A children's physiotherapy unit wants a small humanoid robot for the table top. It shows exercises to children with motor difficulties, and they copy it. Ten a year. It must be cheap; the unit pays from a research grant.

What it must do:
- Turn the head 80° each way, swing each arm 80° forward and back, bend the elbows 120° and turn the palms.
- Lift each leg, held straight, to level, and bend the knees 80°. It holds an arm or leg level while the child copies. It carries nothing.
- Show a changing face that answers touch. The therapist starts exercises there or from a phone.
- Taken off its support and standing straight, cross a smooth table at 0.1 m/s.

Limits:
- At most 450 mm tall standing and 1.7 kg, so that one hand can lift it.
- The room's support is a post with four M4 bolts on a 16 mm square, entering the robot from behind. The bolts' middle can be set 68 to 200 mm above the table. The post ends 20 mm above that middle, and below the bolts it stands back 60 mm. At the low setting the robot sits with its heels on the table.
- Supply: the room's 12 V, 8 A adapter, 5.5 x 2.5 mm plug, centre plus. Allow 58 W in a lively exercise.
- Dry, heated rooms, with a therapist always beside it.

Children will tug a hand or foot with 10 N and push the top of the head with 20 N. Neither may break it. No joint may squeeze a finger with more than 20 N. One switch must stop every drive while the face stays on, and switching back must start nothing.

Every plug on the electronics must be reachable without taking off a limb. Leave room in the chest for a small camera, which may come later.

The maker is a small university printing workshop. One technician builds the robots with hand tools, and there is no money for moulds.

The designer's answer:

**What the children and the pose ask of it**

1. **Load cases.** Four cases size the joints.
   - Head: the ears' tips stand 78 mm above the neck joint, so 20 N gives 1.6 N m.
   - Hand: the fingertips hang 153 mm below the shoulder, so a 10 N sideways tug gives 1.5 N m.
   - Straight leg held level: about 260 g at 97 mm, or 0.25 N m at the hip.
   - Arm held level: about 122 g at 53 mm, or 0.063 N m at the shoulder.

   The limb masses are estimates, to be weighed.

**Moving without walking**

2. **Wheels in the soles.** Walking would need two ankle axes and a sideways hip axis in each leg. That is six more servos of 54 g, or 325 g on a mass budget of 1,489 g, which makes 1.81 kg against 1.7 kg. So the ankles are rigid. Each foot has a double-shaft gear motor with two 34 mm wheels, and a ball caster at the heel. At 80 rpm the wheels run π x 34 x 80 / 60 = 142 mm/s.

3. **Thirteen driven axes.** Nine servos turn neck, shoulders, elbows, hips and knees, which must reach set angles. Four plain gear motors turn wrists and wheels. These run by time and have no encoders, which saves cost but lets the palms drift.

**A skeleton under loose shells**

4. **Frame and cover are separate.** Load-bearing shells would save pieces, but opening one would then take a joint apart. A printed skeleton carries every motor, and the shells screw over it. Only the upper arm's shells also hold a joint together.

5. **Two servo sizes.** An MG90S is rated at 0.075 N m in steady use. That holds the arm but not the leg, so hips and knees take MG995s, rated at 0.35 N m. MG995s everywhere would add 5 x 41 g and bring the robot to 1.69 kg, with nothing left for heavy prints.

**Keeping tugs off the small outputs**

6. **Neck ring.** If the head stood on the servo's horn, 1.6 N m would put about 64 MPa into its 6.9 mm acetal hub, which is about acetal's yield. Instead a 25 mm boss under the head stands on a fixed collar. A hub with a 24 mm flange is caught under the collar's lip with 0.3 mm play. The push becomes 1.6 N m / 24.5 mm = 65 N on the lip. The horn floats 1.4 mm along the axis and only turns the hub.

7. **Shoulder journal.** The upper arm's two shells close over a 32 mm journal on the torso, with a 36 mm rim. With 0.4 mm play they take the sideways tug as 10 N x (153 + 17) / 34 = 50 N on the rim. A fixed spout in the journal's crown leads the arm's five cores past the turning link.

8. **Elbow fork.** The horn drives one cheek and an F623 bearing carries the other, 42 mm away. A sideways tug at the hand puts 10 N x 104 / 42 = 25 N across each, and the horn also takes the 10 N along its axis. The bearing floats 0.5 mm each way on a shoulder screw, so only the horn sets the forearm's place. The front shell is bevelled at 45°, parallel to a forearm folded to 135°. The bevel passes 10.6 mm from the elbow axis, and the forearm's front is scooped to 9.7 mm.

9. **Thigh yoke.** A leg hung on its horn alone would put the whole tug on the servo's output. The thigh is a fork at both ends: the outer cheek on the horns, the inner one on 623 bearings and 3 mm steel pins. A 10 N sideways tug at the sole is 1.5 N m / 54 mm = 28 N at each side. The hips turn to 104°, because from the low seat the robot can then draw up a knee with its heel on the table.

10. **Servo height.** An MG90S horn can stand up to 1.1 mm higher than its nominal 14.5 mm. Printed shims, nominally 1.2 mm, take this up at shoulders and elbows.

**Seat, power and stopping**

11. **Pelvis.** Four M4 inserts in its back match the support. With 1.49 kg at most 80 mm ahead of the bolts, and a 10 N pull down on a level foot 191 mm ahead, the moment is 3.1 N m, or about 96 N on each upper bolt. The supply socket sits 42 mm above the bolts' middle, clear of the post's end at 20 mm. Standing free, the robot tips over if it lifts a leg, so a snap switch sits between the inserts, where the post presses its plunger flush with the pelvis's back. Off the post its contact opens, and the control board takes no leg exercise; a broken core has the same effect. Switch, plug and cores weigh about 1.3 g, and their pocket and duct take 1.2 g out of the pelvis, so the mass budget stands.

12. **Rails.** A 12 A step-down module feeds the motors at 6 V, and a 3 A module feeds the logic at 5 V. All motors stalled take 4 x 1.2 + 5 x 0.7 + 2 x 1.2 + 2 x 0.6 = 11.9 A at 6 V. With the logic that is about 7 A at 12 V, inside the adapter's 8 A. The motor module has only 0.1 A to spare: the stall currents must be measured, and a larger module fitted if they are higher.

13. **Stop.** A rocker switch in the back cuts the motor rail only. A latch in series with it drops when the switch opens and is set again only by a start command. Each servo's current is read, and a joint that meets resistance backs off.

14. **Face and radio.** A Raspberry Pi with a 3.5 inch touch screen sits in the head. A Bluetooth module on the control board takes the phone's commands.

15. **Access.** The chest's four screws are driven through tubes in the back. The chest then comes off alone and opens every socket on the control board. Behind its window is a space 14 x 20 mm for the camera.

**Making ten a year**

- **Skeleton, forearm shells, hands, wheels:** PETG, filament-printed, tough round screws and pressed bearings. Layers run along the outer thigh half's cheek and web and round the ankle's arch. The seats of pressed bearings and axles are reamed.
- **Other shells, bezel and neck collar:** PLA, filament-printed. Most shells lie on their rims with the outside up. The collar lies on its lip, so that its running face is smooth.
- **Forearms and hands:** 30 % infill and 1.5 mm shell walls, because the shoulder has little torque to spare.
- **Sole plates:** 3 mm cast acrylic, laser-cut, since they are flat plates with slots and holes.
- **Treads:** laser-cut silicone rings with a 27.6 mm bore, stretched over 29 mm rims.
- **Control board:** four-layer FR4.
- **Bought:** servos, motors, eight bearings, pins, casters, computer, screen, regulators, radio, socket, switches, plugs and screws.

**Cables**

- Each limb has five cores: three for its outer servo and two for its motor.
- At hip and knee they wind on a round race of 17 mm radius and pass through a flared duct in the thigh.
- Loops give spare length at each joint that the leads cross, and five ties relieve the leads.

**Assembly**

1. Melt the inserts into the pelvis. Thread the post switch's cores up through it before their plug goes on, and press the switch in. Fit hip axles and servos.
2. Build each lower leg with its inner boot half, and close the thigh halves over hip and knee. Drive each servo to its reference angle before its horn goes on.
3. Screw on the torso frame; fit regulators and shoulder servos.
4. Build the neck on the torso cap and screw the cap down.
5. Fit the control board, then the arms. Thread the arm's cores through the spout before their plugs go on.
6. Tie the leads; fit back, chest, outer boot halves and upper arm shells.
7. Fit head frame, computer, screen, bezel and head shells.

**Check against the brief**

- Height: met, about 393 of 450 mm over the ears.
- Mass: met on the budget of 1,489 g without the clutches, for which 211 g are left; to be weighed with them.
- Ranges: met. Neck and shoulders 90° each way for 80°, elbows 135° for 120°, hips 104° for 90°, knees 90° for 80°, wrists endless. The palms' drift stays open: each wrist needs a stop or sensor to find its zero, which the model lacks.
- Holding a leg level: met on estimated mass, 0.25 of 0.35 N m.
- Holding an arm level: to be tested. On estimated mass it takes 0.063 of the servo's 0.075 N m, the thinnest margin. Each 10 g of clutch at the elbow, 49 mm out, adds 0.005 N m.
- Table speed: 142 mm/s unloaded; to be tested.
- Support: fit met; the inserts' hold is to be tested. The feet reach 153 mm below the pelvis, whose underside stands at 185 mm at the top setting. They swing about 50 mm behind its back, against 60 mm. At the low setting the legs can only lift.
- Supply: plug and stall current met; 58 W to be tested.
- Face, touch and phone: hardware provided, except that the HC-05 radio can't serve an iPhone; if the unit uses them, the Raspberry Pi 3's own Bluetooth Low Energy must take their commands. Software to be tested.
- Tugs and pushes: not met fore and aft, nor at the wrists; otherwise to be tested. A fore-and-aft tug of 10 N at a fingertip or sole gives 1.5 N m, more than either servo's stall torque, and turns its gears backwards. So does a 20 N push on an ear, 50 mm beside the neck's axis: 1.0 N m against the MG90S's 0.22 N m. This is the weak spot. Before release, the neck and each shoulder, elbow, hip and knee need a clutch after the horn that slips before the gears are forced, still holds the limb level, and catches again at one angle only, so that the servo keeps its reference; this costs room and weight, and is to be tested with tugs and with a force gauge in the gaps. The wrists need a slipping hand too: 10 N at the thumb's tip, 19 mm off the axis, gives 0.19 N m against the motor's 0.15 N m. The model that follows doesn't have these clutches and slipping hands yet.
- Squeeze under 20 N: to be tested. Estimates are 12 N at the knee and 14 N at the hip. Both gaps are open and rely on the current limits. Should these fail, a stalled knee gives 1 N m / 25 mm = 40 N, so its clutch must slip below 20 N x 25 mm = 0.5 N m, and the hip's below 20 N x 32 mm = 0.64 N m. In the elbow's crook 0.22 N m exceeds 20 N on anything caught at a lever under 11 mm, so the shortest lever there must be worked out and the elbow's clutch set to it.
- Stop and restart: provided by switch and latch; to be tested. No joint has a brake, so a raised limb can sink; even the whole leg's 0.25 N m on the knee gap's 25 mm is 10 N, under the 20 N allowed.
- Plugs and camera space: met.
- Dry, heated rooms: no seals needed. PLA softens near 60 °C, so the shells round the regulators and computer are to be measured in a lively exercise, and printed in PETG if they come near it.
- Cost: not costed; the parts must be priced before release and the sum put to the unit, which has named no limit. Printed parts need no moulds, and the drives are hobby grade.
- Standing off its support, the robot tips over if it lifts a leg. The switch between the pelvis's inserts blocks the leg exercises whenever the robot is off the post; to be tested.

design.py (build123d, millimetres) builds the pieces and their assembly, and ends with product, the parts list, where each made piece names the folder of its shop programs. Its other words: bodies: what moves as one, the first standing still; joins: how the copies of a body hold; joints: a tree, each at 0 in the pose drawn; flexible: thin and springy; cables: drawn only; order: each copy with the way it comes from, and how far; show: about six seconds of the product at work; stands: false if it is held, hung or bolted down; mounted: what a wall, door or bench holds; yearly: how many are made in a year; spec: the ratings, loads, sizes and flows of such a product; drives: what moves each axis; tools: tool points with their payload. Part 1 of 3:

FILE: design.py
"""A tabletop therapy humanoid: a printed skeleton with nine servos and four gear motors under printed shells.

Limb pieces are drawn for the left side, about their upper joint: x points outward, -y forward, and the limb hangs along -z.
Trunk pieces are drawn about the middle of the pelvis's underside, head pieces about the neck axis at the screen's lower edge.
"""

import functools
import math
from bisect import bisect
from collections import defaultdict
from itertools import accumulate

from build123d import *


LEFT, RIGHT = 1, -1
SIDES = {RIGHT: "right", LEFT: "left"}
OUT, IN, BACK, FRONT, UP, DOWN = (1, 0, 0), (-1, 0, 0), (0, 1, 0), (0, -1, 0), (0, 0, 1), (0, 0, -1)
CUT, CLIP = Mode.SUBTRACT, Mode.INTERSECT
STANDING = (Align.CENTER, Align.CENTER, Align.MIN)

# Pose and ranges, in degrees from standing straight
NECK = -43
POSE = {RIGHT: dict(hip=102, knee=46, shoulder=-17, elbow=4, wrist=45), LEFT: dict(hip=85, knee=1, shoulder=4, elbow=90, wrist=0)}
RANGE = dict(neck=(-90, 90), shoulder=(-90, 90), elbow=(0, 135), hip=(0, 104), knee=(0, 90))
SEAT_HEIGHT = 53.8  # the pelvis at rest on its support, with the heels on the table; here the legs only lift
# For leg exercises the support holds the pelvis 160 or more above the table: the legs reach 153 below it

# Fits and fasteners
PLAY = 0.2  # round a bought part in a printed pocket
SEAM = 0.1  # each shell half stands back from its parting plane
LEAD_IN = 0.4
SMALL, LARGE = 2.2, 2.9  # thread-forming screws, ISO 7049
PILOT = {SMALL: 1.75, LARGE: 2.3}
CLEAR = {SMALL: 2.5, LARGE: 3.3}
HEAD_ROOM = {SMALL: 4.8, LARGE: 6.2}
BEARING_D, BEARING_W, AXLE_D, AXLE_L = 10, 4, 3, 8  # bearing 623, a slip fit on an ISO 2341 A pin
AXLE_HEAD_D, AXLE_HEAD_T, FLANGE_D, FLANGE_T = 5, 1, 11.5, 1  # the pin's head and the flange of an F623 stop their presses
PRESS, PIN_PRESS = 0.05, 0.03  # seats of bearings and of 3 mm pins are this much tight
BEARING_LIP_D, SEAT_DRILL, BALL_D, BALL_PITCH_R = 7, 9.8, 1.6, 3.1
INSERT_D, INSERT_L = 4, 4  # M3 heat-set insert
FLAT_HEAD_D = 4.5  # countersunk screw ISO 10642 M2
PLUG_WAY = (5.4, 8.8)  # lets a servo's plug through
VENT_W, VENT_PITCH = 2.5, 6
TIE_R, TIE_W, TIE_T, TIE_BAR, TIE_SLOT = 3.4, 2.5, 1, 3, 3.6  # cable tie 2.5 x 100, closed round a bar and its leads
TIE_REACH = math.sqrt(TIE_R**2 - (TIE_BAR / 2) ** 2)

# MG995 servo, about its output at the underside of its lugs
BIG_L, BIG_W, BIG_BELOW, BIG_ABOVE, BIG_NEAR, BIG_LUGS, LUG_T = 40, 20, 28, 10, 10, 54, 2.5
BIG_MID = BIG_NEAR - BIG_L / 2
BIG_HOLES = [(BIG_MID + a, b) for a in (-24, 24) for b in (-5, 5)]
BIG_COLLAR, BIG_SPLINE_TOP, BIG_SPLINE, BIG_TEETH = 11.5, 15.7, 5.9, 25
BIG_HORN_D, BIG_HORN_T, BIG_HORN_TOP, BIG_HUB_D, BIG_HORN_PITCH, BIG_SCREW_SEAT = 20, 2, 19.2, 8.8, 7.5, 17
BIG_LEAD, BIG_GROMMET, BIG_GROOVE = -24, (2, 4.4), 8  # the groove takes the grommet and the bend of the lead
BIG_END_ROOM = 0.4  # at each end of the pocket: cases are sold up to 40.7 long

# MG90S servo, likewise
MICRO_L, MICRO_W, MICRO_BELOW, MICRO_ABOVE, MICRO_NEAR, MICRO_LUGS = 22.5, 12, 21, 5.7, 6, 32.5
MICRO_MID = MICRO_NEAR - MICRO_L / 2
MICRO_HOLES = [MICRO_MID - 14, MICRO_MID + 14]
MICRO_COLLAR, MICRO_SPLINE_TOP, MICRO_SPLINE, MICRO_TEETH = 9.5, 12.7, 4.8, 21
MICRO_HORN_T, MICRO_HORN_TOP, MICRO_HUB_D, MICRO_HORN_REACH, MICRO_HORN_PITCH = 1.5, 14.5, 7, 10.5, 6.5
MICRO_LEAD, MICRO_ROOT, MICRO_GROOVE = -17, (1.5, 3), (4, 3.6)  # the stiff root of the lead, and the groove that it goes down
MICRO_GEAR = (8, 0.8)
MICRO_ASIDE = 4.2  # the servo goes in this far to one side, where its lead passes the lug's screw, and is then pushed home
SHIM_L, SHIM_Y, SHIM_T = 4.4, (-6, 2.2), 1.2  # under each lug at shoulder and elbow; printed thinner by what a servo's horn stands over 14.5, which as sold is up to 1.1

# N20 wrist motor and TT wheel motor
N20_W, N20_H, N20_GEARS, N20_CAN, N20_BOSS, N20_SHAFT, N20_FLAT = 12, 10, 9, 15, 0.8, 15, 2.5
TT_W, TT_T, TT_NOSE, TT_BOX, TT_TAIL, TT_SHAFT, TT_FLAT, TT_SPAN = 22.5, 18.8, 11.2, 26, 52, 5.4, 3.7, 36.8
TT_HOLE_BACK, TT_HOLE_UP, TT_PEG_BACK, TT_PEG_H = 20.5, 8.75, 11, 2

# Leg
LEG_X, HIP_Y, HIP_Z, THIGH_L, SHIN_L = 34, -10, 15, 78, 73
LEG_LUGS_X, LEG_FACE_X = 8.5, 12  # the servo's lugs, and the face of its frame
LEG_FLOOR_X = LEG_LUGS_X - BIG_BELOW - 0.3
LEG_HORN_X = LEG_LUGS_X + BIG_HORN_TOP - BIG_HORN_T
THIGH_W, OUTER_CHEEK, INNER_CHEEK = 22, (21, 28), (-31, -25)
AXLE_WALL_X, AXLE_BOSS_D = INNER_CHEEK[1] + 1, 5.2
THIGH_MID, WEB_L = -THIGH_L / 2, 24
TENON = (2, 5, 12)
LAP_SCREWS, LAP_SEAT = (-4, 14), 7.5
FRONT_COVER_SCREWS, REAR_COVER_SCREWS, REAR_COVER_SEAT, REAR_COVER_Y = (-20, 5), [(5, THIGH_MID - 7.5), (5, THIGH_MID + 7.5)], 12.6, 14.5
THIGH_DUCT_X, THIGH_DUCT_D, THIGH_DUCT_FLARE = -12, 7.4, 2
RACE_R, RACE_W = 17, 10.6  # the leads wind on a round race at hip and knee, 10 clear of the thigh's web
THIGH_ROWS = [(THIGH_MID + z, -29 + trim, 27 - trim, crown, 0, 5) for z, trim, crown in ((-13, 1, -14.5), (-7, 0, -17.3), (0, 0, -18), (7, 0, -17.3), (13, 1, -14.5))]
FRAME_L, FRAME_W = 60, 30  # round each leg servo
SHIN_TOP, SHIN_BOTTOM, SHIN_INNER_X = 20, -40, -19.5
ANKLE_Y, ANKLE_X, ANKLE_SCREWS, ANKLE_SEAT, ANKLE_PEG_Y, MOTOR_BOLT_SEAT = (-9.5, 15), 15.7, (-5, 5), SHIN_BOTTOM - 3, 10, 14.7
SOLE_T, SOLE_W, SOLE_Y = 3, 40, (-45, 47)
SOLE_TOP = SOLE_T - SHIN_L
SOLE_SCREWS = [(x, y) for x in (-12.7, 12.7) for y in (-6.5, 6)]
WHEEL_Y, WHEEL_Z, WHEEL_X, WHEEL_W, WHEEL_D, RIM_D, TREAD_RIBS, RIB_DEPTH = -27, SOLE_TOP + TT_W / 2, 11.8, 5, 34, 29, 30, 0.8
WHEEL_SLOT, WHEEL_WEB, MOTOR_BOLT = (6.4, 27), 1.4, (WHEEL_Y + TT_HOLE_BACK, WHEEL_Z + TT_HOLE_UP)
TREAD_BORE, TREAD_D = 27.6, 33  # as cut; stretched 5 % over its rim, it grows to the wheel's diameter
CASTER_Y, CASTER_SCREWS, CASTER_D, CASTER_BALL, CASTER_FLANGE = 36, (-13.5, 13.5), 13, 9.5, 3
CASTER_Z = WHEEL_Z - WHEEL_D / 2 + CASTER_BALL / 2
BOOT_ROWS = [(-72, -24.5, 24.5, -54, 54, 8), (-65, -25, 25, -54, 54.5, 8), (-57, -26.5, 26.5, -52, 55, 7), (-48, -27, 27, -45, 52, 6), (-42, -26.5, 26.5, -37.5, 47, 6), (-38, -24, 24, -29, 43, 5.5),
             (-32, -23.8, 24.5, -20.5, 42, 5.5), (-11, -27.5, 32.5, -19.5, 41, 6.5), (5, -28, 32.8, -19.5, 39, 7), (22, -28, 32.8, -19.5, 37, 7)]
BOOT_WALL, BOOT_SCREW, BOOT_SCREW_SEAT, EAR_H = 2.4, (21, -49), 25.7, 8
BOOT_PEG, PEG_D, PEG_L, ARCH_GAP = (0, -65), 4, 3, 1.2  # a peg in the ankle keeps each half from turning about its screw
KNEE_NOTCH, KNEE_NOTCH_R, CALF_TOP = (17, 21), 24, -15.5
KNEE_MOUTH_X, KNEE_MOUTH_Y = -23.5, -16.5  # above the knee the inner wall is cut back to the front one, so that no edge shears past the thigh's cheek
SHIN_SCREWS, SHIN_SCREW_Z, SHIN_SCREW_SEAT = (-15, -6), -12, -17.6  # in the front of the left boot

# Trunk
PELVIS_X, PAD_X, PAD_Y, PAD_TOP = LEG_X + LEG_FACE_X, 23, 23.5, 34
SUPPORT_PITCH, SUPPORT_INSERT_D, SUPPORT_INSERT_L = 16, 5, 6  # four M4 inserts in the pelvis's back take the bolts of the support
POST_SWITCH, POST_PLUNGER, POST_TAG = (13.3, 5.3, 7), (2, 0.8), (2.54, 3.2)  # a switch between the inserts, pressed by the support's post
POST_DUCT_X, POST_DUCT_Y = 2.5, (10.5, 16.5)  # its cores go up here into the torso
SUPPORT_HOLES = [(x, FRAME_L / 2, HIP_Z + z) for x in (-SUPPORT_PITCH / 2, SUPPORT_PITCH / 2) for z in (-SUPPORT_PITCH / 2, SUPPORT_PITCH / 2)]
ARM_X, SHOULDER_Z = 92, 135
COLUMN_Y, COLUMN_WALL, COLUMN_TOP, DECK_T, FOOT_T = 15, 2.4, 150, 3, 3.6
COLUMN_OUTLINE = [(19, PAD_TOP), (19, 50), (36, 76), (47, 104), (47, 146), (44, COLUMN_TOP)]
FOOT_SCREWS, FOOT_PEGS = [(x, y) for x in (-12.5, 12.5) for y in (-5, 7)], [(-5, 7), (5, 7)]
CAP_X, CAP_TOP, CAP_SCREWS, NECK_Z, NECK_TOP = 34, 158, (-29, 29), 155.5, 176
NECK_WIRES, NECK_SLOT = (-20.7, 3), 5.4
NECK_ROWS = [(CAP_TOP, -17.5, 24, -17, 18.4, 2.2), (164, -17.5, 24, -17, 18, 2.2), (170, -16.5, 20.5, -16.3, 16.8, 2.1), (174, -15, 16.5, -15, 15, 2), (NECK_TOP, -13.5, 14, -13.5, 13.5, 2)]
NECK_LIP, SPINDLE_R, HUB_R, THRUST_R, HUB_PILOT = 2.8, 8.5, 12, 12.5, 1  # the collar's lip runs between the head and the flange of its hub
NECK_END_PLAY, HORN_FLOAT = 0.3, 1.4  # the horn only turns the hub, and is free along the axis
NECK_SCREWS, NECK_SCREW_SEAT = [(-9.3, -11.4), (9.3, -11.4), (0, 14.7)], COLUMN_TOP + 2.5  # up through the cap into the collar
HUB_SCREWS, HUB_SCREW_SEAT = [(x, y) for x in (-3.4, 3.4) for y in (-5, 5)], -5.5  # down through the head's floor into the hub
POWER_WINDOW = (15, 51, 62)  # passes the leads with their plugs on
LEG_TIE, ARM_TIE, SADDLE_GAP, SADDLE_H = (20, 64), (45, 127), 2, 3.6  # on the column's front
TORSO_ROWS = [(40, -32, 32, -31, 20, 3.2), (49, -37, 37, -42, 21, 3.3), (66, -43.5, 43.5, -49, 22, 3.5), (84, -54, 54, -52, 23, 3.7), (108, -61.5, 61.5, -53, 24, 3.9),
              (133, -62, 62, -50, 23, 4), (149, -60.5, 60.5, -46.5, 22, 3.8), (157, -55, 55, -43, 20.5, 3.8), (161.5, -47, 47, -37, 18, 3.8), (162.5, -41, 41, -32, 14, 3.8)]
TORSO_SEAM, TORSO_WALL = -10, 2.4
FLANK_SCOOP, FLANK_WAY, FLANK_R = (51.5, -22, 89), (0.9, -0.15, -0.4), 400  # the hollow under each arm: a point on it, its normal and its radius
CAMERA_Z, CAMERA_FACE, CAMERA_BOSS, CAMERA_RECESS, CAMERA_WINDOW = 117, -59, (22, 30), (13, 18), (7, 9)
CAMERA_BLEND, CAMERA_CORNERS = [(11, 9), (6.5, 3), (3.5, 0.9), (0, 0)], (9.5, 5)  # depth and flare of the boss; its lower and upper corners
CHEST_SCREWS, DRIVER_TUBE_D = [(-39.5, 105.5), (39.5, 105.5), (-10, 46), (10, 46)], 8.6  # driven through tubes in the back
BACK_SCREWS, BACK_SEAT = [(-27, 128), (27, 128), (-29, 77), (29, 77)], 17.6
SWITCH_Z, SWITCH_FACE, SOCKET_Z, SOCKET_FACE, PANEL_T = 126, 23, 57, 20, 2
VENTS = [(x, 98) for x in range(-18, 19, VENT_PITCH)]  # behind the regulators
JOURNAL_STEPS = [(51.5, 0, (-8, 8)), (54.5, 0, (0, 13.5)), (57.5, TORSO_SEAM, (0, 25))]  # from x outward, from y backward, and between heights over the shoulder
FLANK_SLOT = (12, 62)  # where the spare length of a servo lead hangs out

# Boards
BOARD_W, BOARD_H, BOARD_T, BOARD_Z, BOARD_Y = 70, 72, 1.6, 111, -19
BOARD_HOLES, BOARD_HOLE_D = [(x, y) for x in (-31, 31) for y in (-32, 32)], 2.7
SERVO_PLUGS = {"right knee": (-21.8, -32, 180), "left knee": (21.8, -32, 180), "right hip": (-8, -32, 180), "left hip": (8, -32, 180), "right shoulder": (-31.3, 22.3, 90),
               "left shoulder": (31.3, 22.3, 270), "right elbow": (-31.3, 11, 90), "left elbow": (31.3, 11, 270), "neck": (-3, 32.3, 0)}  # in the order of the PWM channels
MOTOR_PLUGS = {"right wrist": (-30, 1, 90), "left wrist": (30, 1, 90), "right wheels": (-30, -22, 90), "left wheels": (30, -22, 90)}
POWER_ROW = -21.5  # no two of its four plugs are alike
SUPPLY_PLUG, SWITCH_PLUG, REGULATOR_PLUG, LOGIC_PLUG = (-22.3, POWER_ROW, 90), (-14.2, POWER_ROW, 0), (1.2, POWER_ROW, 0), (17.8, POWER_ROW, 0)
COMPUTER_PLUG, RADIO_PLUG = (-17, 31, 0), (-21, 18, 90)
POST_PLUG, POST_PLUG_H = (-0.3, -32, 90), 8  # between the hips' plugs
SERVO_PLUG_H, XH_PLUG_H, VH_PLUG_H = 15, 10, 15
REGULATOR_Y = -COLUMN_Y + COLUMN_WALL + 4
REGULATORS = {"Servo regulator": (101, 54, 30, (24.5, 12)), "Logic regulator": (73, 43, 21, (15, 8))}  # height, length, width, holes on one diagonal

# Arm
UPPER_L, FORE_L = 49, 61.5
ARM_INNER_CHEEK, ARM_OUTER_CHEEK, ARM_LINK_W, ARM_LINK_NECK = (-23.5, -20), (18.7, 24.3), 17.6, 15
ARM_LINK_TOP, ARM_LINK_END, ARM_WEB_Z, ARM_WEB_Y = MICRO_HORN_REACH, -UPPER_L - 12.5, (-29, -13), 5  # the top is round about the shoulder and ends with the horn, under the leads' spout
SHOULDER_LUGS_X, ELBOW_LUGS_X, SHOULDER_BLOCK_X, SHOULDER_BLOCK_END = -34, -7, -9.5, -20
SHOULDER_X = ARM_X + SHOULDER_LUGS_X
UPPER_ROWS = [(-53, -26.2, 27, -13.5, 13.5, 6), (-38, -26.2, 27, -14, 14.5, 6), (-20, -26.2, 27, -16.5, 17.5, 4.5), (0, -26.2, 27, -20.5, 20.5, 3.4),
              (9, -26.2, 24, -19.5, 19.5, 3), (16, -25, 18, -15, 15, 2.8), (20.5, -19, 9, -8, 8, 2.5), (21.5, -12, 2, -3.5, 3.5, 2.3)]
ARM_WALL, COLLAR_R, COLLAR_X, FORK_GAP = 2.4, 20.2, -28, (-17.6, 18.5)
JOURNAL_BORE_R, JOURNAL_R, JOURNAL_RIM_R, JOURNAL_RIM_X = 13.6, 16, 18, (-25.8, -23.8)  # the collar closes over a rimmed journal of the torso, which takes pulls on the arm
JOURNAL_PLAY = 0.4  # on the radius and on each side of the rim
SPOUT_W, SPOUT_FLOOR, SPOUT_X = 8.6, 11.3, (-37, -8.5)  # a fixed spout in the journal's crown takes the arm's leads past the turning link
DUCT, DUCT_Z, DUCT_BEND = (6.4, 2.2), 13.4, 7.5  # five cores lie flat in it, and are threaded before their plugs go on
ARM_SCREW_X, ARM_SCREW_Z, ARM_SCREW_SEAT = {-1: -21, 1: 21.5}, -20, 13.2  # inner and outer cheek
ELBOW_RELIEF, ELBOW_NOTCH_TOP = 15, -30  # the bevel that lets the elbow fold to 135 degrees
SEAM_STEP, SEAM_STEP_X, SEAM_STEP_Z = 2, 25.6, (-8, 1)  # the seam steps back on the arm's outside, where the shells are prised apart
FORE_LINK_Y, FORE_LINK_TOP, FORE_LINK_X, FORE_HEAD_X, FORE_HEAD_END = 8, 13, (-10, 14), 18.2, -24
WRIST_X, WRIST_BEARING_Z = 2, -60.2
WRIST_MOTOR_Z = WRIST_BEARING_Z + BEARING_W + N20_BOSS + 2 * PLAY
LID_T, LID_TOP, LID_SCREWS, LID_SCREW_Z = 2, -30, (WRIST_X - 9.1, WRIST_X + 9.1), -51
WRIST_LEAD = (6, -27.5)
FORE_ROWS = [(-60, -14, 18, -12, 12, 3.4), (-54, -16.5, 20.5, -14, 14, 3), (-40, -19.3, 23.3, -16, 16, 2.7), (-22, -19.5, 24, -16, 16, 2.7), (-3, -18, 22.5, -15, 15, 3.2), (10, -17.5, 22, -15, 15, 3.4)]
FORE_SCREW_Z, FORE_SCREW_SEAT, FORE_SCOOP_Y, FORE_REAR_TOP = -41, 20, -9.7, -3
FORE_WALL, FORE_BOSS_D, ELBOW_LEAD_X = 1.5, 7.6, (3.5, 12.7)
PIVOT_L, PIVOT_HEAD, PIVOT_INSERT = 5, (5, 1.5), (3, 3)  # the elbow's bearing floats 0.5 each way on a shoulder screw in an M2 insert
HAND_Z, HAND_BORE, HAND_BORE_L, GRUB_Z, GRUB_L, HAND_INSERT_Y = -62.3, 3.1, 8.5, -4.5, 6, 6.5
PALM_ROWS = [(-25, -4, 3, -12.5, 12.5, 3), (-21, -6.5, 5.5, -14, 14, 3), (-11, -8, 8, -15, 14.5, 2.8), (-4, -8, 8, -13.5, 13.5, 2.5), (0, -7, 7, -11.5, 11.5, 2.3)]
FINGERS = [((0, -9.9, -19), (-0.16, 0, -1), 19), ((0, -3.3, -19), (-0.16, 0, -1), 23), ((0, 3.3, -19), (-0.16, 0, -1), 22), ((0, 9.9, -19), (-0.16, 0, -1), 15)]  # root, way, length
THUMB = ((-1, -10, -6), (-0.25, -0.55, -1), 17)

# Head
HEAD_Z = 185
HEAD_ROWS = [(-19, 50.5, 58.5, 48, 60.5), (-16, 53.5, 60.3, 49, 64.5), (-7, 56.5, 61.3, 50, 69.5), (4, 56.3, 61.3, 49.5, 66), (13, 54, 60.5, 48.5, 62.5), (19, 50.5, 58.5, 46.8, 59.8)]  # y, cheek, crown, ear x, ear z
HEAD_BOTTOM, HEAD_FLOOR, HEAD_TOP, TRAY_X, TRAY_WALL, TRAY_Y = -6.5, -2.2, 56, 44.6, 1.7, (-15.4, 15.5)
BEZEL_T, WINDOW, EAR_ROUND = 1.6, (76, 52), 0.8
BEZEL_X, BEZEL_RIM, LIT = TRAY_X + BEZEL_T, (4, 1.2), (73, 49)  # the raised rim round the window: width, height
PI_L, PI_W, PI_Y, SCREEN_Z, SCREEN_T = 85, 56, 9.3, 26, 6.6
PI_HOLES = [(x, SCREEN_Z + z) for x in (-39, 19) for z in (-24.5, 24.5)]  # Raspberry Pi, 58 x 49
HEAD_SCREW_Y, SHELL_SCREW_Z, SHELL_SCREW_SEAT, BEZEL_SCREW_Z = 11.5, 36, 49.5, 12
CARD_SLOT = (SCREEN_Z - 6.5, SCREEN_Z + 6.5)  # passes a microSD card, 11 wide, through the tray's wall and the bezel's strap
HEAD_WIRES, HEAD_TIE_Z, STRAP_GAP = (-27, -2), 25, (18, CARD_SLOT[1])
SCREEN_REST_X, SCREEN_REST_W, SCREEN_REST_T, SCREEN_REST_TOP = (-34, 41), 4, 5, 0  # two rests behind the screen's lower edge take the touches
COMPUTER_LIFT = 4  # the computer goes in this far above its place, over the rests
PI_EDGE_PORTS = [((-35.5, -28), 1.5, 3), ((-18, -3), 1.5, 6), ((7.5, 14.5), 2.5, 6)]  # power, HDMI, sound: span, overhang, height
PI_USB_OVERHANG = 2
SCREEN_HEADER_X, SCREEN_HEADER_Z, SCREEN_HEADER_T, SCREEN_PLUG_Z, GPIO_PITCH = 0, (38, 47), 9, (33, 44), 2.54  # the angled 2 x 13 header on the screen's back
SCREEN_PLUG_Y, GPIO_PIN = TRAY_Y[0] + SCREEN_T + SCREEN_HEADER_T / 2, 0.64
HEAD_VENT_L, HEAD_VENT_X, HEAD_VENT_Y, HEAD_VENT_Z = 16, range(VENT_PITCH, 31, VENT_PITCH), 2, (13, 38)  # air comes in below and leaves by back and crown
FLOOR_VENT_X = (-39, *range(19, 38, VENT_PITCH))


# Modelling aids

def block(x, y, z, mode=Mode.ADD):
    """A box between the limits x, y and z."""
    with Locations(tuple(sum(span) / 2 for span in (x, y, z))):
        Box(*(abs(b - a) for a, b in (x, y, z)), mode=mode)


def both(half, middle=0):
    return middle - half, middle + half


def posts(starts, way, d, length, mode=Mode.ADD):
    with Locations(*[Plane(start, z_dir=way) for start in starts]):
        Cylinder(d / 2, length, align=STANDING, mode=mode)


def holes(starts, way, d, depth, lead_in=0):
    posts(starts, way, d, depth, CUT)
    if lead_in:
        with Locations(*[Plane(start, z_dir=way) for start in starts]):
            Cone(d / 2 + lead_in, d / 2, lead_in, align=STANDING, mode=CUT)


def drill_points(starts, way, d):
    with Locations(*[Plane(start, z_dir=way) for start in starts]):
        Cone(d / 2, 0, 0.3 * d, align=STANDING, mode=CUT)


def pilots(starts, way, size, depth):
    holes(starts, way, PILOT[size], depth, LEAD_IN)


def screw_seats(seats, way, size, grip, sunk=12):
    """Clearance holes from the seats along way, counterbored back to the outside."""
    holes(seats, way, CLEAR[size], grip)
    holes(seats, -Vector(way), HEAD_ROOM[size], sunk)


def pocket(plane, middle, length, width, depth):
    """A rectangular pocket below the plane, with a lead-in."""
    with BuildSketch(plane) as mouth:
        with Locations((middle, 0)):
            Rectangle(length + 2 * PLAY, width + 2 * PLAY)
    extrude(mouth.sketch, amount=-depth, mode=CUT)
    with BuildSketch(plane.offset(-LEAD_IN)) as throat:
        with Locations((middle, 0)):
            Rectangle(length + 2 * PLAY, width + 2 * PLAY)
    extrude(throat.sketch, amount=LEAD_IN, taper=-45, mode=CUT)


def profile(points, x, mode=Mode.ADD):
    """A prism of the side view (y, z) between the limits x."""
    with BuildSketch(Plane.YZ.offset(x[0])) as side:
        Polygon(*points, align=None)
    extrude(side.sketch, amount=x[1] - x[0], dir=OUT, mode=mode)


def vents(plane, spots, length, depth):
    """Slots along the plane's y."""
    with BuildSketch(plane) as slots:
        with Locations(*spots):
            SlotOverall(length, VENT_W, rotation=90)
    extrude(slots.sketch, amount=depth, mode=CUT)


def mirrored(part):
    with BuildPart() as other:
        add(part.mirror(Plane.YZ))
    return other.part


@functools.cache
def quarter(n, count=11):
    """Points at even steps on a quarter of the unit superellipse: n = 2 is a circle, 8 nearly a square."""
    fine = [(abs(math.cos(t)) ** (2 / n), math.sin(t) ** (2 / n)) for t in (k * math.pi / 800 for k in range(401))]
    run = [0, *accumulate(math.dist(a, b) for a, b in zip(fine, fine[1:]))]
    spots = [(bisect(run, s := run[-1] * (k + 0.5) / count) - 1, s) for k in range(count)]
    return [tuple(a + (b - a) * (s - run[i]) / (run[i + 1] - run[i]) for a, b in zip(fine[i], fine[i + 1])) for i, s in spots]


def section(z, x0, x1, y0, y1, n, widest):
    ring = [(sx * u, sy * v) for sx, sy in ((1, 1), (-1, 1), (-1, -1), (1, -1)) for u, v in quarter(round(n, 2))[::sx * sy]]
    points = [Vector((x0 + x1 + u * (x1 - x0)) / 2, widest + v * (y1 - widest if v > 0 else widest - y0), z) for u, v in ring[8:] + ring[:8]]
    return Wire([Edge.make_spline(points, periodic=True, parameters=list(range(len(points) + 1)))])


def even(rows, count):
    """Rows at even steps, on curves that pass through the given ones and never overshoot them."""
    steps = [math.hypot(b[0] - a[0], max(abs(v - u) for u, v in zip(a[1:5], b[1:5]))) for a, b in zip(rows, rows[1:])]
    rates = [[(v - u) / h for u, v in zip(a, b)] for a, b, h in zip(rows, rows[1:], steps)]
    slopes = [rates[0], *([2 * p * q / (p + q) if p * q > 0 else 0 for p, q in zip(a, b)] for a, b in zip(rates, rates[1:])), rates[-1]]
    out = []
    for i in range(count):
        s, k = i * sum(steps) / (count - 1), 0
        while k < len(steps) - 1 and s > steps[k]:
            s, k = s - steps[k], k + 1
        t, h = s / steps[k], steps[k]
        out.append([(1 + 2 * t) * (1 - t) ** 2 * a + t * (1 - t) ** 2 * h * p + t * t * (3 - 2 * t) * b + t * t * (t - 1) * h * q for a, b, p, q in zip(rows[k], rows[k + 1], slopes[k], slopes[k + 1])])
    return out


def body(rows, count, widest=0):
    """A smooth solid along z through rows (z, x0, x1, y0, y1, n)."""
    return Solid.make_loft([section(*row, widest) for row in even(rows, count)])


def room(rows, wall, count, widest=0, roofed=True):
    """The hollow that leaves a wall inside body(rows): open below, and above unless it is roofed."""
    fine, inner = even(rows, 400), []
    for row in fine[::7]:
        if not roofed or row[0] < rows[-1][0] - wall - 0.1:
            near = [(other, math.sqrt(wall**2 - (other[0] - row[0]) ** 2)) for other in fine if abs(other[0] - row[0]) < wall]
            inner.append([row[0], *(sign * min(sign * other[i] - reach for other, reach in near) for i, sign in ((1, -1), (2, 1), (3, -1), (4, 1))), row[5]])
    inner[0][0] -= 0.5
    inner[-1][0] += 0 if roofed else 0.5
    return body(inner, count, widest)


def spline_teeth(d, teeth):
    """The serrations of a servo's output."""
    with BuildSketch() as star:
        Polygon(*[Vector(d / 2 - 0.25 * (k % 2), 0).rotate(Axis.Z, 180 * k / teeth) for k in range(2 * teeth)], align=None)
    return star.sketch


def horn_outline(play=0):
    """A micro servo's two-armed horn, along x."""
    tip = MICRO_HORN_REACH - 2
    with BuildSketch() as arms:
        Circle(MICRO_HUB_D / 2 + play)
        with Locations((-tip, 0), (tip, 0)):
            Circle(2 + play)
        Polygon(*[(x, s * (w + play)) for s in (1, -1) for x, w in ((tip, 2), (0, 3.3), (-tip, 2))[::s]], align=None)
    return arms.sketch


def big_servo_seat(plane):
    """The pocket of an MG995 whose lugs lie on the plane: case, lugs, a groove for the lead, and pilots."""
    pocket(plane.offset(LEG_FACE_X - LEG_LUGS_X), BIG_MID, BIG_LUGS + 2 * BIG_END_ROOM, BIG_W, LEG_FACE_X - LEG_LUGS_X)
    pocket(plane, BIG_MID, BIG_L + 2 * BIG_END_ROOM, BIG_W, LEG_LUGS_X - LEG_FLOOR_X)
    pocket(plane, BIG_NEAR + BIG_GROOVE / 2 - PLAY, BIG_GROOVE, BIG_GROMMET[1], LEG_LUGS_X - LEG_FLOOR_X)
    pilots([plane.from_local_coords(hole) for hole in BIG_HOLES], -plane.z_dir, LARGE, 8)


def micro_servo_seat(plane, depth, aside, lug_depth, shim=0):
    """The pocket of an MG90S whose lugs lie on the plane, widened toward aside, with a groove there for the lead."""
    plane, depth, lug_depth = plane.offset(-shim), depth - shim, lug_depth + shim
    moved = lambda by: Plane(plane.origin + Vector(aside) * by, x_dir=plane.x_dir, z_dir=plane.z_dir)
    pocket(moved(MICRO_ASIDE / 2).offset(lug_depth), MICRO_MID, MICRO_LUGS, MICRO_W + MICRO_ASIDE, lug_depth)
    pocket(moved(MICRO_ASIDE / 2), MICRO_MID, MICRO_L, MICRO_W + MICRO_ASIDE, depth)
    pocket(moved(MICRO_ASIDE), MICRO_NEAR + MICRO_GROOVE[0] / 2 - PLAY, MICRO_GROOVE[0], MICRO_GROOVE[1] - 2 * PLAY, depth)
    pilots([plane.from_local_coords((x, 0)) for x in MICRO_HOLES], -plane.z_dir, SMALL, 8)


def axle_seat(start, way):
    """A boss that bears on a bearing's inner ring, reamed for the axle, whose head is sunk under the servo; way points into the wall."""
    length = LEG_FLOOR_X - INNER_CHEEK[1]
    posts([start], way, AXLE_BOSS_D, AXLE_WALL_X - INNER_CHEEK[1])
    holes([start], way, AXLE_D - PIN_PRESS, length)
    holes([Vector(start) + Vector(way) * length], -Vector(way), AXLE_HEAD_D + 2 * PLAY, AXLE_HEAD_T, LEAD_IN)


# Trunk

def make_pelvis():
    with BuildPart() as pelvis:
        block(both(PELVIS_X), both(FRAME_L / 2), both(FRAME_W / 2, HIP_Z))
        fillet(pelvis.edges(), 2)
        with BuildSketch(Plane.XY.offset(FRAME_W)):
            RectangleRounded(2 * PAD_X, 2 * PAD_Y, 2)
        extrude(amount=PAD_TOP - FRAME_W)
        fillet(pelvis.faces().sort_by(Axis.Z)[-1].edges(), 1.5)
        swing = THIGH_W / 2 + 1
        with BuildSketch(Plane.YZ):  # the slot in which both inner cheeks swing
            with Locations((HIP_Y, HIP_Z)):
                Circle(swing)
                for angle in (*RANGE["hip"], 45):
                    with Locations(Rot(0, 0, -angle)):
                        Rectangle(2 * swing, 30, align=(Align.CENTER, Align.MAX))
        extrude(amount=LEG_X + AXLE_WALL_X, both=True, mode=CUT)
        for side in SIDES:
            big_servo_seat(Plane((side * (LEG_X + LEG_LUGS_X), HIP_Y, HIP_Z), x_dir=FRONT, z_dir=(side, 0, 0)))
            block((side * (LEG_X + LEG_FLOOR_X), side * (LEG_X + THIGH_DUCT_X)), (-FRAME_L, HIP_Y), both(PLUG_WAY[1] / 2, HIP_Z), CUT)
            axle_seat((side * (LEG_X + INNER_CHEEK[1]), HIP_Y, HIP_Z), (side, 0, 0))
            with BuildSketch(Plane.YZ.offset(side * (LEG_X + THIGH_DUCT_X))):  # the race for the leg's leads
                with Locations((HIP_Y, HIP_Z)):
                    Rectangle(FRAME_L, 2 * FRAME_W, align=(Align.MAX, Align.CENTER))
                    Circle(RACE_R, mode=CUT)
                    Rectangle(RACE_R, FRAME_W, align=(Align.MAX, Align.MIN), mode=CUT)
            extrude(amount=RACE_W / 2, both=True, mode=CUT)
        holes(SUPPORT_HOLES, FRONT, SUPPORT_INSERT_D, SUPPORT_INSERT_L, LEAD_IN)
        holes(SUPPORT_HOLES, FRONT, 4.3, 2 * SUPPORT_INSERT_L)
        length, width, deep = POST_SWITCH
        floor = FRAME_L / 2 - POST_PLUNGER[1] - deep
        block(both(length / 2 + PLAY), (floor, FRAME_L / 2), both((width - PRESS) / 2, HIP_Z), CUT)
        block(both(4), (POST_DUCT_Y[0], floor), both(2, HIP_Z), CUT)  # for the switch's tags
        block(both(POST_DUCT_X), POST_DUCT_Y, (HIP_Z - 2, PAD_TOP), CUT)
        pilots([(x, y, PAD_TOP) for x, y in FOOT_SCREWS], DOWN, LARGE, 7.2)
        posts([(x, y, PAD_TOP) for x, y in FOOT_PEGS], UP, 4, 2)
        chamfer(pelvis.edges().group_by(Axis.Z)[-1], LEAD_IN)
    return pelvis.part


def lead_spout(side):
    """The arm's leads come forward out of a notch in the journal's root, and pass the joint in a closed duct with flared mouths."""
    root, mouth = (side * (ARM_X + x) for x in SPOUT_X)
    across = lambda x, way: Plane((x, 0, SHOULDER_Z), x_dir=(0, way, 0), z_dir=(way, 0, 0))
    with BuildSketch(across(side * SHOULDER_X, side)) as crown:
        Circle(JOURNAL_R)
        with Locations((0, SPOUT_FLOOR)):
            Rectangle(SPOUT_W, JOURNAL_R, align=(Align.CENTER, Align.MIN), mode=CLIP)
    extrude(crown.sketch, amount=abs(mouth) - SHOULDER_X)
    block((root - side * DUCT_BEND, root), (-JOURNAL_R, DUCT[0] / 2), (SHOULDER_Z + DUCT_Z - DUCT[1] / 2 - LEAD_IN, COLUMN_TOP + 5), CUT)
    with BuildSketch() as duct:
        with Locations((0, DUCT_Z)):
            SlotOverall(*DUCT)
    extrude(across(root, side) * duct.sketch, amount=abs(mouth - root), mode=CUT)
    for x, way in ((root, -side), (mouth, side)):
        extrude(across(x, way).offset(-1) * duct.sketch, amount=1, taper=-15, mode=CUT)


@functools.cache
def neck_outline(play=0):
    z, x0, x1, y0, y1, n = NECK_ROWS[0]
    return Face(section(COLUMN_TOP - play, x0 - play, x1 + play, y0 - play, y1 + play, n, 0))


def make_torso_frame():
    """An open-backed column that carries the shoulder servos, both regulators and the control board."""
    outline = [*COLUMN_OUTLINE, *[(-x, z) for x, z in COLUMN_OUTLINE[::-1]]]
    wall_y = COLUMN_WALL - COLUMN_Y
    with BuildPart() as frame:
        with BuildSketch(Plane.XZ.offset(COLUMN_Y)):
            Polygon(*outline, align=None)
        extrude(amount=2 * COLUMN_Y, dir=BACK)
        with BuildSketch(Plane.XZ.offset(-wall_y)):
            Polygon(*outline, align=None)
            offset(amount=-COLUMN_WALL, kind=Kind.INTERSECTION)
            with Locations((0, PAD_TOP + FOOT_T)):
                Rectangle(100, COLUMN_TOP - DECK_T - PAD_TOP - FOOT_T, align=(Align.CENTER, Align.MIN), mode=CLIP)
        extrude(amount=2 * COLUMN_Y, dir=BACK, mode=CUT)
        block(both(24), (wall_y, COLUMN_Y), (COLUMN_TOP - DECK_T, COLUMN_TOP), CUT)  # for the neck servo and the head's wires
        block(both(POWER_WINDOW[0]), (-COLUMN_Y, wall_y), POWER_WINDOW[1:], CUT)
        for side in SIDES:
            block((side * 44, side * SHOULDER_X), both(8.5), (SHOULDER_Z - 23.5, SHOULDER_Z + 12))
            outward, rim, end = (side, 0, 0), *(ARM_X + x for x in JOURNAL_RIM_X)
            posts([(side * 44, 0, SHOULDER_Z)], outward, 2 * JOURNAL_R, end - 44)
            posts([(side * rim, 0, SHOULDER_Z)], outward, 2 * JOURNAL_RIM_R, end - rim)
            with BuildSketch(Plane.YZ.offset(side * SHOULDER_X)):  # the bore is flat on top, under the spout
                with Locations((0, SHOULDER_Z)):
                    Circle(JOURNAL_BORE_R)
                with Locations((0, SHOULDER_Z + SPOUT_FLOOR)):
                    Rectangle(2 * JOURNAL_R, JOURNAL_R, align=(Align.CENTER, Align.MIN), mode=CUT)
            extrude(amount=side * (end - SHOULDER_X), mode=CUT)
            micro_servo_seat(Plane((side * SHOULDER_X, 0, SHOULDER_Z), x_dir=UP, z_dir=outward), MICRO_BELOW, BACK, end - SHOULDER_X + 1, SHIM_T)
            block((side * 44, side * 48), both(MICRO_W / 2), (SHOULDER_Z, SHOULDER_Z + MICRO_NEAR + MICRO_GROOVE[0] - PLAY), CUT)  # for a servo whose lead leaves nearer to its lugs
            block((side * SHOULDER_X, side * end), (MICRO_W / 2, 20), (SHOULDER_Z + 6, SHOULDER_Z + 20), CUT)  # the journal is parted where the lugs pass
            block((side * SHOULDER_X, side * end), (0, 20), (SHOULDER_Z - 20, SHOULDER_Z - 6), CUT)
            block((side * 35, side * 43.5), (-COLUMN_Y, wall_y), (112, 142), CUT)  # for the shoulder servo's lead
            lead_spout(side)
            for x, z in (LEG_TIE, ARM_TIE):  # saddles for the ties
                block(both(TIE_BAR / 2, side * x), (-COLUMN_Y - SADDLE_H, -COLUMN_Y), both(TIE_SLOT, z))
                block(both(TIE_BAR / 2, side * x), (-COLUMN_Y - SADDLE_GAP, -COLUMN_Y), both(TIE_SLOT / 2, z), CUT)
        posts([(x, wall_y, z) for x, z in BACK_SCREWS], BACK, 7, COLUMN_Y - wall_y)
        pilots([(x, COLUMN_Y, z) for x, z in BACK_SCREWS], FRONT, LARGE, 8)
        board_posts = [(x, BOARD_Y, BOARD_Z + y) for x, y in BOARD_HOLES]
        posts(board_posts, BACK, 5.5, -BOARD_Y - COLUMN_Y)
        pilots(board_posts, BACK, SMALL, 5.6)
        regulator_posts = [(s * x, REGULATOR_Y, z + s * y) for z, _, _, (x, y) in REGULATORS.values() for s in (-1, 1)]
        posts(regulator_posts, FRONT, 5.5, REGULATOR_Y - wall_y)
        pilots(regulator_posts, FRONT, SMALL, 5.6)
        holes([(x, wall_y, z) for x, z in CHEST_SCREWS], FRONT, CLEAR[LARGE], COLUMN_WALL)
        holes([(x, y, PAD_TOP) for x, y in FOOT_SCREWS], UP, CLEAR[LARGE], FOOT_T)
        holes([(x, y, PAD_TOP) for x, y in FOOT_PEGS], UP, 4 + 2 * PLAY, FOOT_T, LEAD_IN)
        block(both(POST_DUCT_X), (POST_DUCT_Y[0], COLUMN_Y), (PAD_TOP, PAD_TOP + FOOT_T), CUT)  # for the post switch's cores
        posts([(x, 0, COLUMN_TOP) for x in CAP_SCREWS], DOWN, 7, 9)
        pilots([(x, 0, COLUMN_TOP) for x in CAP_SCREWS], DOWN, LARGE, 7.5)
    return frame.part


def make_torso_cap():
    with BuildPart() as cap:
        block(both(CAP_X), both(COLUMN_Y), (COLUMN_TOP, CAP_TOP))
        chamfer(cap.faces().sort_by(Axis.Z)[-1].edges(), 3)
        extrude(neck_outline(), amount=CAP_TOP - COLUMN_TOP, dir=UP)
        micro_servo_seat(Plane((0, 0, NECK_Z), x_dir=IN, z_dir=UP), NECK_Z - COLUMN_TOP, BACK, CAP_TOP - NECK_Z)
        holes([(*NECK_WIRES, COLUMN_TOP)], UP, NECK_SLOT, CAP_TOP - COLUMN_TOP)
        block(both(NECK_SLOT / 2, NECK_WIRES[0]), (-COLUMN_Y, NECK_WIRES[1]), (COLUMN_TOP, CAP_TOP), CUT)
        screw_seats([(x, y, NECK_SCREW_SEAT) for x, y in NECK_SCREWS], UP, SMALL, CAP_TOP - NECK_SCREW_SEAT)
        screw_seats([(x, 0, COLUMN_TOP + 3) for x in CAP_SCREWS], DOWN, LARGE, 3)
    return cap.part


def make_neck_collar():
    """A dome over the neck's servo. The head stands and turns on its greased lip, which takes pushes and pulls from every side."""
    lip = NECK_TOP - NECK_LIP
    with BuildPart() as collar:
        add(body(NECK_ROWS, 10))
        holes([(0, 0, CAP_TOP)], UP, 2 * (HUB_R + NECK_END_PLAY), lip - CAP_TOP, LEAD_IN)
        holes([(0, 0, lip)], UP, 2 * (SPINDLE_R + PLAY), NECK_LIP, LEAD_IN)
        block((0, MICRO_LUGS / 2 - MICRO_MID + LEAD_IN), both(MICRO_W / 2 + LEAD_IN), (CAP_TOP, NECK_Z + MICRO_ABOVE + HORN_FLOAT), CUT)  # over the servo's far end
        pilots([(x, y, CAP_TOP) for x, y in NECK_SCREWS], UP, SMALL, 8.2)
    return collar.part


def make_neck_hub():
    """The head's spindle, with a flange that is caught under the collar's lip and a slot for the horn."""
    underside, top = NECK_Z + MICRO_HORN_TOP - MICRO_HORN_T - HEAD_Z, NECK_TOP + HUB_PILOT - HEAD_Z
    with BuildPart() as hub:
        posts([(0, 0, underside)], UP, 2 * HUB_R, NECK_TOP - NECK_LIP - NECK_END_PLAY - HEAD_Z - underside)
        posts([(0, 0, underside)], UP, 2 * SPINDLE_R, top - underside)
        chamfer(hub.edges().sort_by(Axis.Z)[-1], LEAD_IN)
        extrude(Plane.XY.offset(underside) * horn_outline(PLAY), amount=MICRO_HORN_T + HORN_FLOAT, mode=CUT)
        holes([(0, 0, underside)], UP, HEAD_ROOM[SMALL], top - underside)  # for the horn's screw
        pilots([(x, y, top) for x, y in HUB_SCREWS], DOWN, SMALL, top - underside)
    return hub.part


def make_servo_shim():
    with BuildPart() as shim:
        block(both(SHIM_L / 2), SHIM_Y, (0, SHIM_T))
        holes([(0, 0, 0)], UP, CLEAR[SMALL], SHIM_T)
    return shim.part


def scooped(torso, wall=0):
    with BuildPart() as flanks:
        add(torso)
        centre = Vector(FLANK_SCOOP) + Vector(FLANK_WAY).normalized() * FLANK_R
        with Locations(*[Plane((side * centre.X, centre.Y, centre.Z), x_dir=(side, 0, 0), z_dir=BACK) for side in SIDES]):
            Sphere(FLANK_R + wall, mode=CUT)
    return flanks.part


@functools.cache
def torso_body():
    return scooped(body(TORSO_ROWS, 28, TORSO_SEAM))


@functools.cache
def torso_room():
    return scooped(room(TORSO_ROWS, TORSO_WALL, 28, TORSO_SEAM), TORSO_WALL)


def make_chest():
    with BuildPart() as hollow:
        add(torso_room())
        posts([(x, -COLUMN_Y, z) for x, z in CHEST_SCREWS], FRONT, 7, 45, CUT)
    with BuildPart() as chest:
        add(torso_body())
        for depth, flare in CAMERA_BLEND:  # the boss is kept free for a camera; none is fitted
            with BuildSketch(Plane.XZ.offset(-CAMERA_FACE - depth)) as boss:
                with Locations((0, CAMERA_Z)):
                    Rectangle(CAMERA_BOSS[0] + 2 * flare, CAMERA_BOSS[1] + 2 * flare)
                for end, corner in zip((0, -1), CAMERA_CORNERS):
                    fillet(boss.vertices().group_by(Axis.Y)[end], corner + flare)
        loft()
        fillet(chest.faces().filter_by(Plane.XZ).sort_by(Axis.Y)[0].edges(), 1.5)
        add(hollow.part, mode=CUT)
        block(both(70), (TORSO_SEAM - SEAM, 40), (30, 170), CUT)
        with BuildSketch(Plane.XZ.offset(-CAMERA_FACE)):
            with Locations((0, CAMERA_Z)):
                RectangleRounded(*CAMERA_RECESS, 3)
        extrude(amount=-0.8, mode=CUT)
        with BuildSketch(Plane.XZ.offset(-CAMERA_FACE)):
            with Locations((0, CAMERA_Z)):
                RectangleRounded(*CAMERA_WINDOW, 1.5)
        extrude(amount=-10, mode=CUT)
        holes([(-70, 0, SHOULDER_Z)], OUT, 2 * JOURNAL_R + 1, 140)
        extrude(neck_outline(0.5), amount=20, dir=UP, mode=CUT)
        block(both(7), (CAMERA_FACE + 2.4, -40), both(10, CAMERA_Z), CUT)  # room for the camera
        pilots([(x, -COLUMN_Y, z) for x, z in CHEST_SCREWS], FRONT, LARGE, 8)
    return chest.part

def make_back():
    with BuildPart() as hollow:
        add(torso_room())
        posts([(x, COLUMN_Y, z) for x, z in BACK_SCREWS], BACK, 9.5, 15, CUT)
        block(both(13), (SWITCH_FACE - PANEL_T, 30), both(10, SWITCH_Z), CUT)
        posts([(0, SOCKET_FACE - PANEL_T, SOCKET_Z)], BACK, 20, 10, CUT)
        posts([(x, TORSO_SEAM, z) for x, z in CHEST_SCREWS], BACK, DRIVER_TUBE_D, 40, CUT)
    with BuildPart() as back:
        add(torso_body())
        add(hollow.part, mode=CUT)
        block(both(70), (-70, TORSO_SEAM + SEAM), (30, 170), CUT)
        extrude(neck_outline(0.5), amount=20, dir=UP, mode=CUT)  # neck
        block((-10, 16), (0, 30), (CAP_TOP, 170), CUT)  # leaves no feather edge behind the collar
        block((-25, 0), (TORSO_SEAM, 8), (CAP_TOP, 170), CUT)  # the head's wires
        block((0, NECK_ROWS[0][2] + 0.6), (TORSO_SEAM, 1), (CAP_TOP, 170), CUT)
        block(both(SHOULDER_X + 0.3), (TORSO_SEAM, 8.8), (SHOULDER_Z - 23.8, SHOULDER_Z + 12.3), CUT)  # shoulder pads
        block(both(70), (TORSO_SEAM, 6.6), (SHOULDER_Z - 22, SHOULDER_Z + 11.5), CUT)  # shoulder servos
        holes([(-70, 0, SHOULDER_Z)], OUT, 2 * JOURNAL_R + 1, 140)  # shoulder journals
        block(both(70), (TORSO_SEAM, 0), both(JOURNAL_R + 0.5, SHOULDER_Z), CUT)
        for side in SIDES:  # steps that blunt the rim behind and above each journal
            for x, y, z in JOURNAL_STEPS:
                block((side * x, side * 70), (y, 20), [SHOULDER_Z + at for at in z], CUT)
        holes([(x, TORSO_SEAM, z) for x, z in CHEST_SCREWS], BACK, HEAD_ROOM[LARGE], 40)
        with BuildSketch(Plane.YZ):
            with Locations(FLANK_SLOT):
                SlotOverall(30, 4.8, rotation=90)
        extrude(amount=-60, mode=CUT)
        vents(Plane.XZ.offset(-COLUMN_Y), VENTS, 24, -15)
        block(both(11), (SWITCH_FACE, 30), both(8, SWITCH_Z), CUT)
        block(both(9.7), (COLUMN_Y, 30), both(6.5, SWITCH_Z), CUT)  # cut-out of a 21 x 15 rocker switch
        holes([(0, SOCKET_FACE, SOCKET_Z)], BACK, 15, 10)
        holes([(0, SOCKET_FACE, SOCKET_Z)], FRONT, 12.3, PANEL_T)  # M12 barrel socket
        screw_seats([(x, BACK_SEAT, z) for x, z in BACK_SCREWS], FRONT, LARGE, BACK_SEAT - COLUMN_Y)
    return back.part


def make_control_board():
    with BuildPart() as board:
        with BuildSketch():
            Rectangle(BOARD_W, BOARD_H)
            with Locations(*BOARD_HOLES):
                Circle(BOARD_HOLE_D / 2, mode=CUT)
            for (x, y, turn), poles, pitch, d in ((SUPPLY_PLUG, 2, 5, 1.8), (SWITCH_PLUG, 2, 3.96, 1.7), (REGULATOR_PLUG, 5, 3.96, 1.7)):  # pins of the XT30 and JST VH headers
                with Locations(Location((x, y), turn)), GridLocations(pitch, 0, poles, 1):
                    Circle(d / 2, mode=CUT)
        extrude(amount=BOARD_T)
    return board.part


# Head

def make_head_frame():
    """A tray on the neck's hub for the computer and its screen."""
    inner, back_y = TRAY_X - TRAY_WALL, TRAY_Y[1] - TRAY_WALL
    foot, rest_y = NECK_TOP - HEAD_Z, TRAY_Y[0] + SCREEN_T + PLAY
    with BuildPart() as frame:
        block(both(TRAY_X), TRAY_Y, (HEAD_BOTTOM, HEAD_TOP))
        block(both(inner), (TRAY_Y[0], back_y), (HEAD_FLOOR, HEAD_TOP), CUT)
        posts([(0, 0, foot)], UP, 2 * THRUST_R, HEAD_BOTTOM - foot)  # stands on the neck's collar
        holes([(0, 0, foot)], UP, 2 * SPINDLE_R + PLAY, HUB_PILOT, LEAD_IN)
        screw_seats([(x, y, HUB_SCREW_SEAT) for x, y in HUB_SCREWS], DOWN, SMALL, HUB_SCREW_SEAT - foot, HEAD_FLOOR - HUB_SCREW_SEAT)
        holes([(*HEAD_WIRES, HEAD_BOTTOM)], UP, 9, HEAD_FLOOR - HEAD_BOTTOM)
        block(both(4.5, HEAD_WIRES[0]), (TRAY_Y[0], HEAD_WIRES[1]), (HEAD_BOTTOM, HEAD_FLOOR), CUT)  # the wires are laid in from the front
        for (x0, x1), overhang, _ in PI_EDGE_PORTS:
            block((x0 - 0.3, x1 + 0.3), (TRAY_Y[0], PI_Y - 1), (HEAD_FLOOR - overhang - 0.1, HEAD_FLOOR), CUT)
        block((inner, TRAY_X), (TRAY_Y[0], PI_Y - 1), (0, HEAD_TOP), CUT)  # for the USB and network sockets
        block((-TRAY_X, -inner), (PI_Y - 1, back_y - 1), CARD_SLOT, CUT)  # the memory card is changed through here
        for x in SCREEN_REST_X:
            block(both(SCREEN_REST_W / 2, x), (rest_y, rest_y + SCREEN_REST_T), (HEAD_BOTTOM, SCREEN_REST_TOP))
        for y in both(TIE_BAR, HEAD_WIRES[1]):
            block((-TRAY_X, -inner), both(TIE_BAR / 2, y), both(TIE_SLOT / 2, HEAD_TIE_Z), CUT)
        vents(Plane.XY.offset(HEAD_BOTTOM), [(x, HEAD_VENT_Y) for x in FLOOR_VENT_X], HEAD_VENT_L, HEAD_FLOOR - HEAD_BOTTOM)
        vents(Plane.XZ.offset(-back_y), [(side * x, z) for side in SIDES for x in HEAD_VENT_X for z in HEAD_VENT_Z], HEAD_VENT_L, -TRAY_WALL)
        posts([(x, PI_Y, z) for x, z in PI_HOLES], BACK, 5.6, back_y - PI_Y)
        pilots([(x, PI_Y, z) for x, z in PI_HOLES], BACK, SMALL, TRAY_Y[1] - PI_Y)
        for side in SIDES:
            for z in (SHELL_SCREW_Z, BEZEL_SCREW_Z):
                block((side * 38.5, side * inner), (PI_Y, back_y), both(3, z))
                pilots([(side * TRAY_X, HEAD_SCREW_Y, z)], (-side, 0, 0), SMALL, 6.1)
    return frame.part


def make_bezel():
    with BuildPart() as bezel:
        block(both(BEZEL_X), (TRAY_Y[0] - BEZEL_T, TRAY_Y[0]), (HEAD_BOTTOM, HEAD_TOP))
        fillet(bezel.edges().filter_by(Axis.Y).group_by(Axis.Z)[0], 4)
        block(both(WINDOW[0] / 2 + BEZEL_RIM[0]), (TRAY_Y[0] - BEZEL_T - BEZEL_RIM[1], TRAY_Y[0] - BEZEL_T), (HEAD_BOTTOM, HEAD_TOP - 1.5))
        block(both(WINDOW[0] / 2), (-20, 0), both(WINDOW[1] / 2, SCREEN_Z), CUT)
        chamfer(bezel.faces().sort_by(Axis.Y)[0].inner_wires()[0].edges(), 0.8)
        block(both(PI_L / 2), (TRAY_Y[0], TRAY_Y[0] + SCREEN_T), (SCREEN_Z + PI_W / 2 + PLAY, HEAD_TOP))  # a ledge that holds the screen down
        for side in SIDES:  # straps along the tray
            block((side * TRAY_X, side * BEZEL_X), TRAY_Y, (BEZEL_SCREW_Z - 5, SHELL_SCREW_Z + 5))
        block(both(BEZEL_X), (-9, TRAY_Y[1]), STRAP_GAP, CUT)
        holes([(-BEZEL_X, HEAD_SCREW_Y, z) for z in (SHELL_SCREW_Z, BEZEL_SCREW_Z)], OUT, CLEAR[SMALL], 2 * BEZEL_X)
    return bezel.part


@functools.cache
def make_left_head_shell():
    outlines = []
    for y, cheek, crown, ear_x, ear_z in HEAD_ROWS:
        top, chin, under = Vector(0, y, crown), Vector(cheek - 14, y, HEAD_BOTTOM), Vector(0, y, HEAD_BOTTOM)
        inside, ear = (Vector(x, y, ear_z - EAR_ROUND) for x in both(EAR_ROUND, ear_x))
        outlines.append(Wire([Edge.make_bezier(top, (30, y, crown), (ear_x - 8, y, crown - 0.1 * (ear_z - crown)), inside), Edge.make_bezier(inside, (ear_x + 0.3, y, ear_z + 0.3), ear),
                              Edge.make_bezier(ear, (cheek + 0.35 * (cheek - ear_x), y, 45), (cheek + 4.5, y, 8), chin), Edge.make_line(chin, under), Edge.make_line(under, top)]))
    with BuildPart() as shell:
        add(Solid.make_loft(outlines))
        block((-1, BEZEL_X), (TRAY_Y[0] - BEZEL_T - PLAY, TRAY_Y[1] + PLAY), (-10, HEAD_TOP + PLAY), CUT)
        block((-1, BEZEL_X), (-20, 0), (-10, HEAD_TOP - 1), CUT)  # the brow overhangs the bezel
        block((-1, SEAM), (-20, 20), (-10, 80), CUT)
        vents(Plane.XY.offset(HEAD_TOP), [(x, HEAD_VENT_Y) for x in HEAD_VENT_X], HEAD_VENT_L, 15)
        vents(Plane.XZ.offset(-TRAY_Y[1]), [(x, z) for x in HEAD_VENT_X for z in HEAD_VENT_Z], HEAD_VENT_L, -5)
        holes([(BEZEL_X, HEAD_SCREW_Y, BEZEL_SCREW_Z)], OUT, HEAD_ROOM[SMALL], 2.1)  # over the bezel's screw
        screw_seats([(SHELL_SCREW_SEAT, HEAD_SCREW_Y, SHELL_SCREW_Z)], IN, SMALL, SHELL_SCREW_SEAT - BEZEL_X)
    return shell.part


def make_right_head_shell():
    return mirrored(make_left_head_shell())
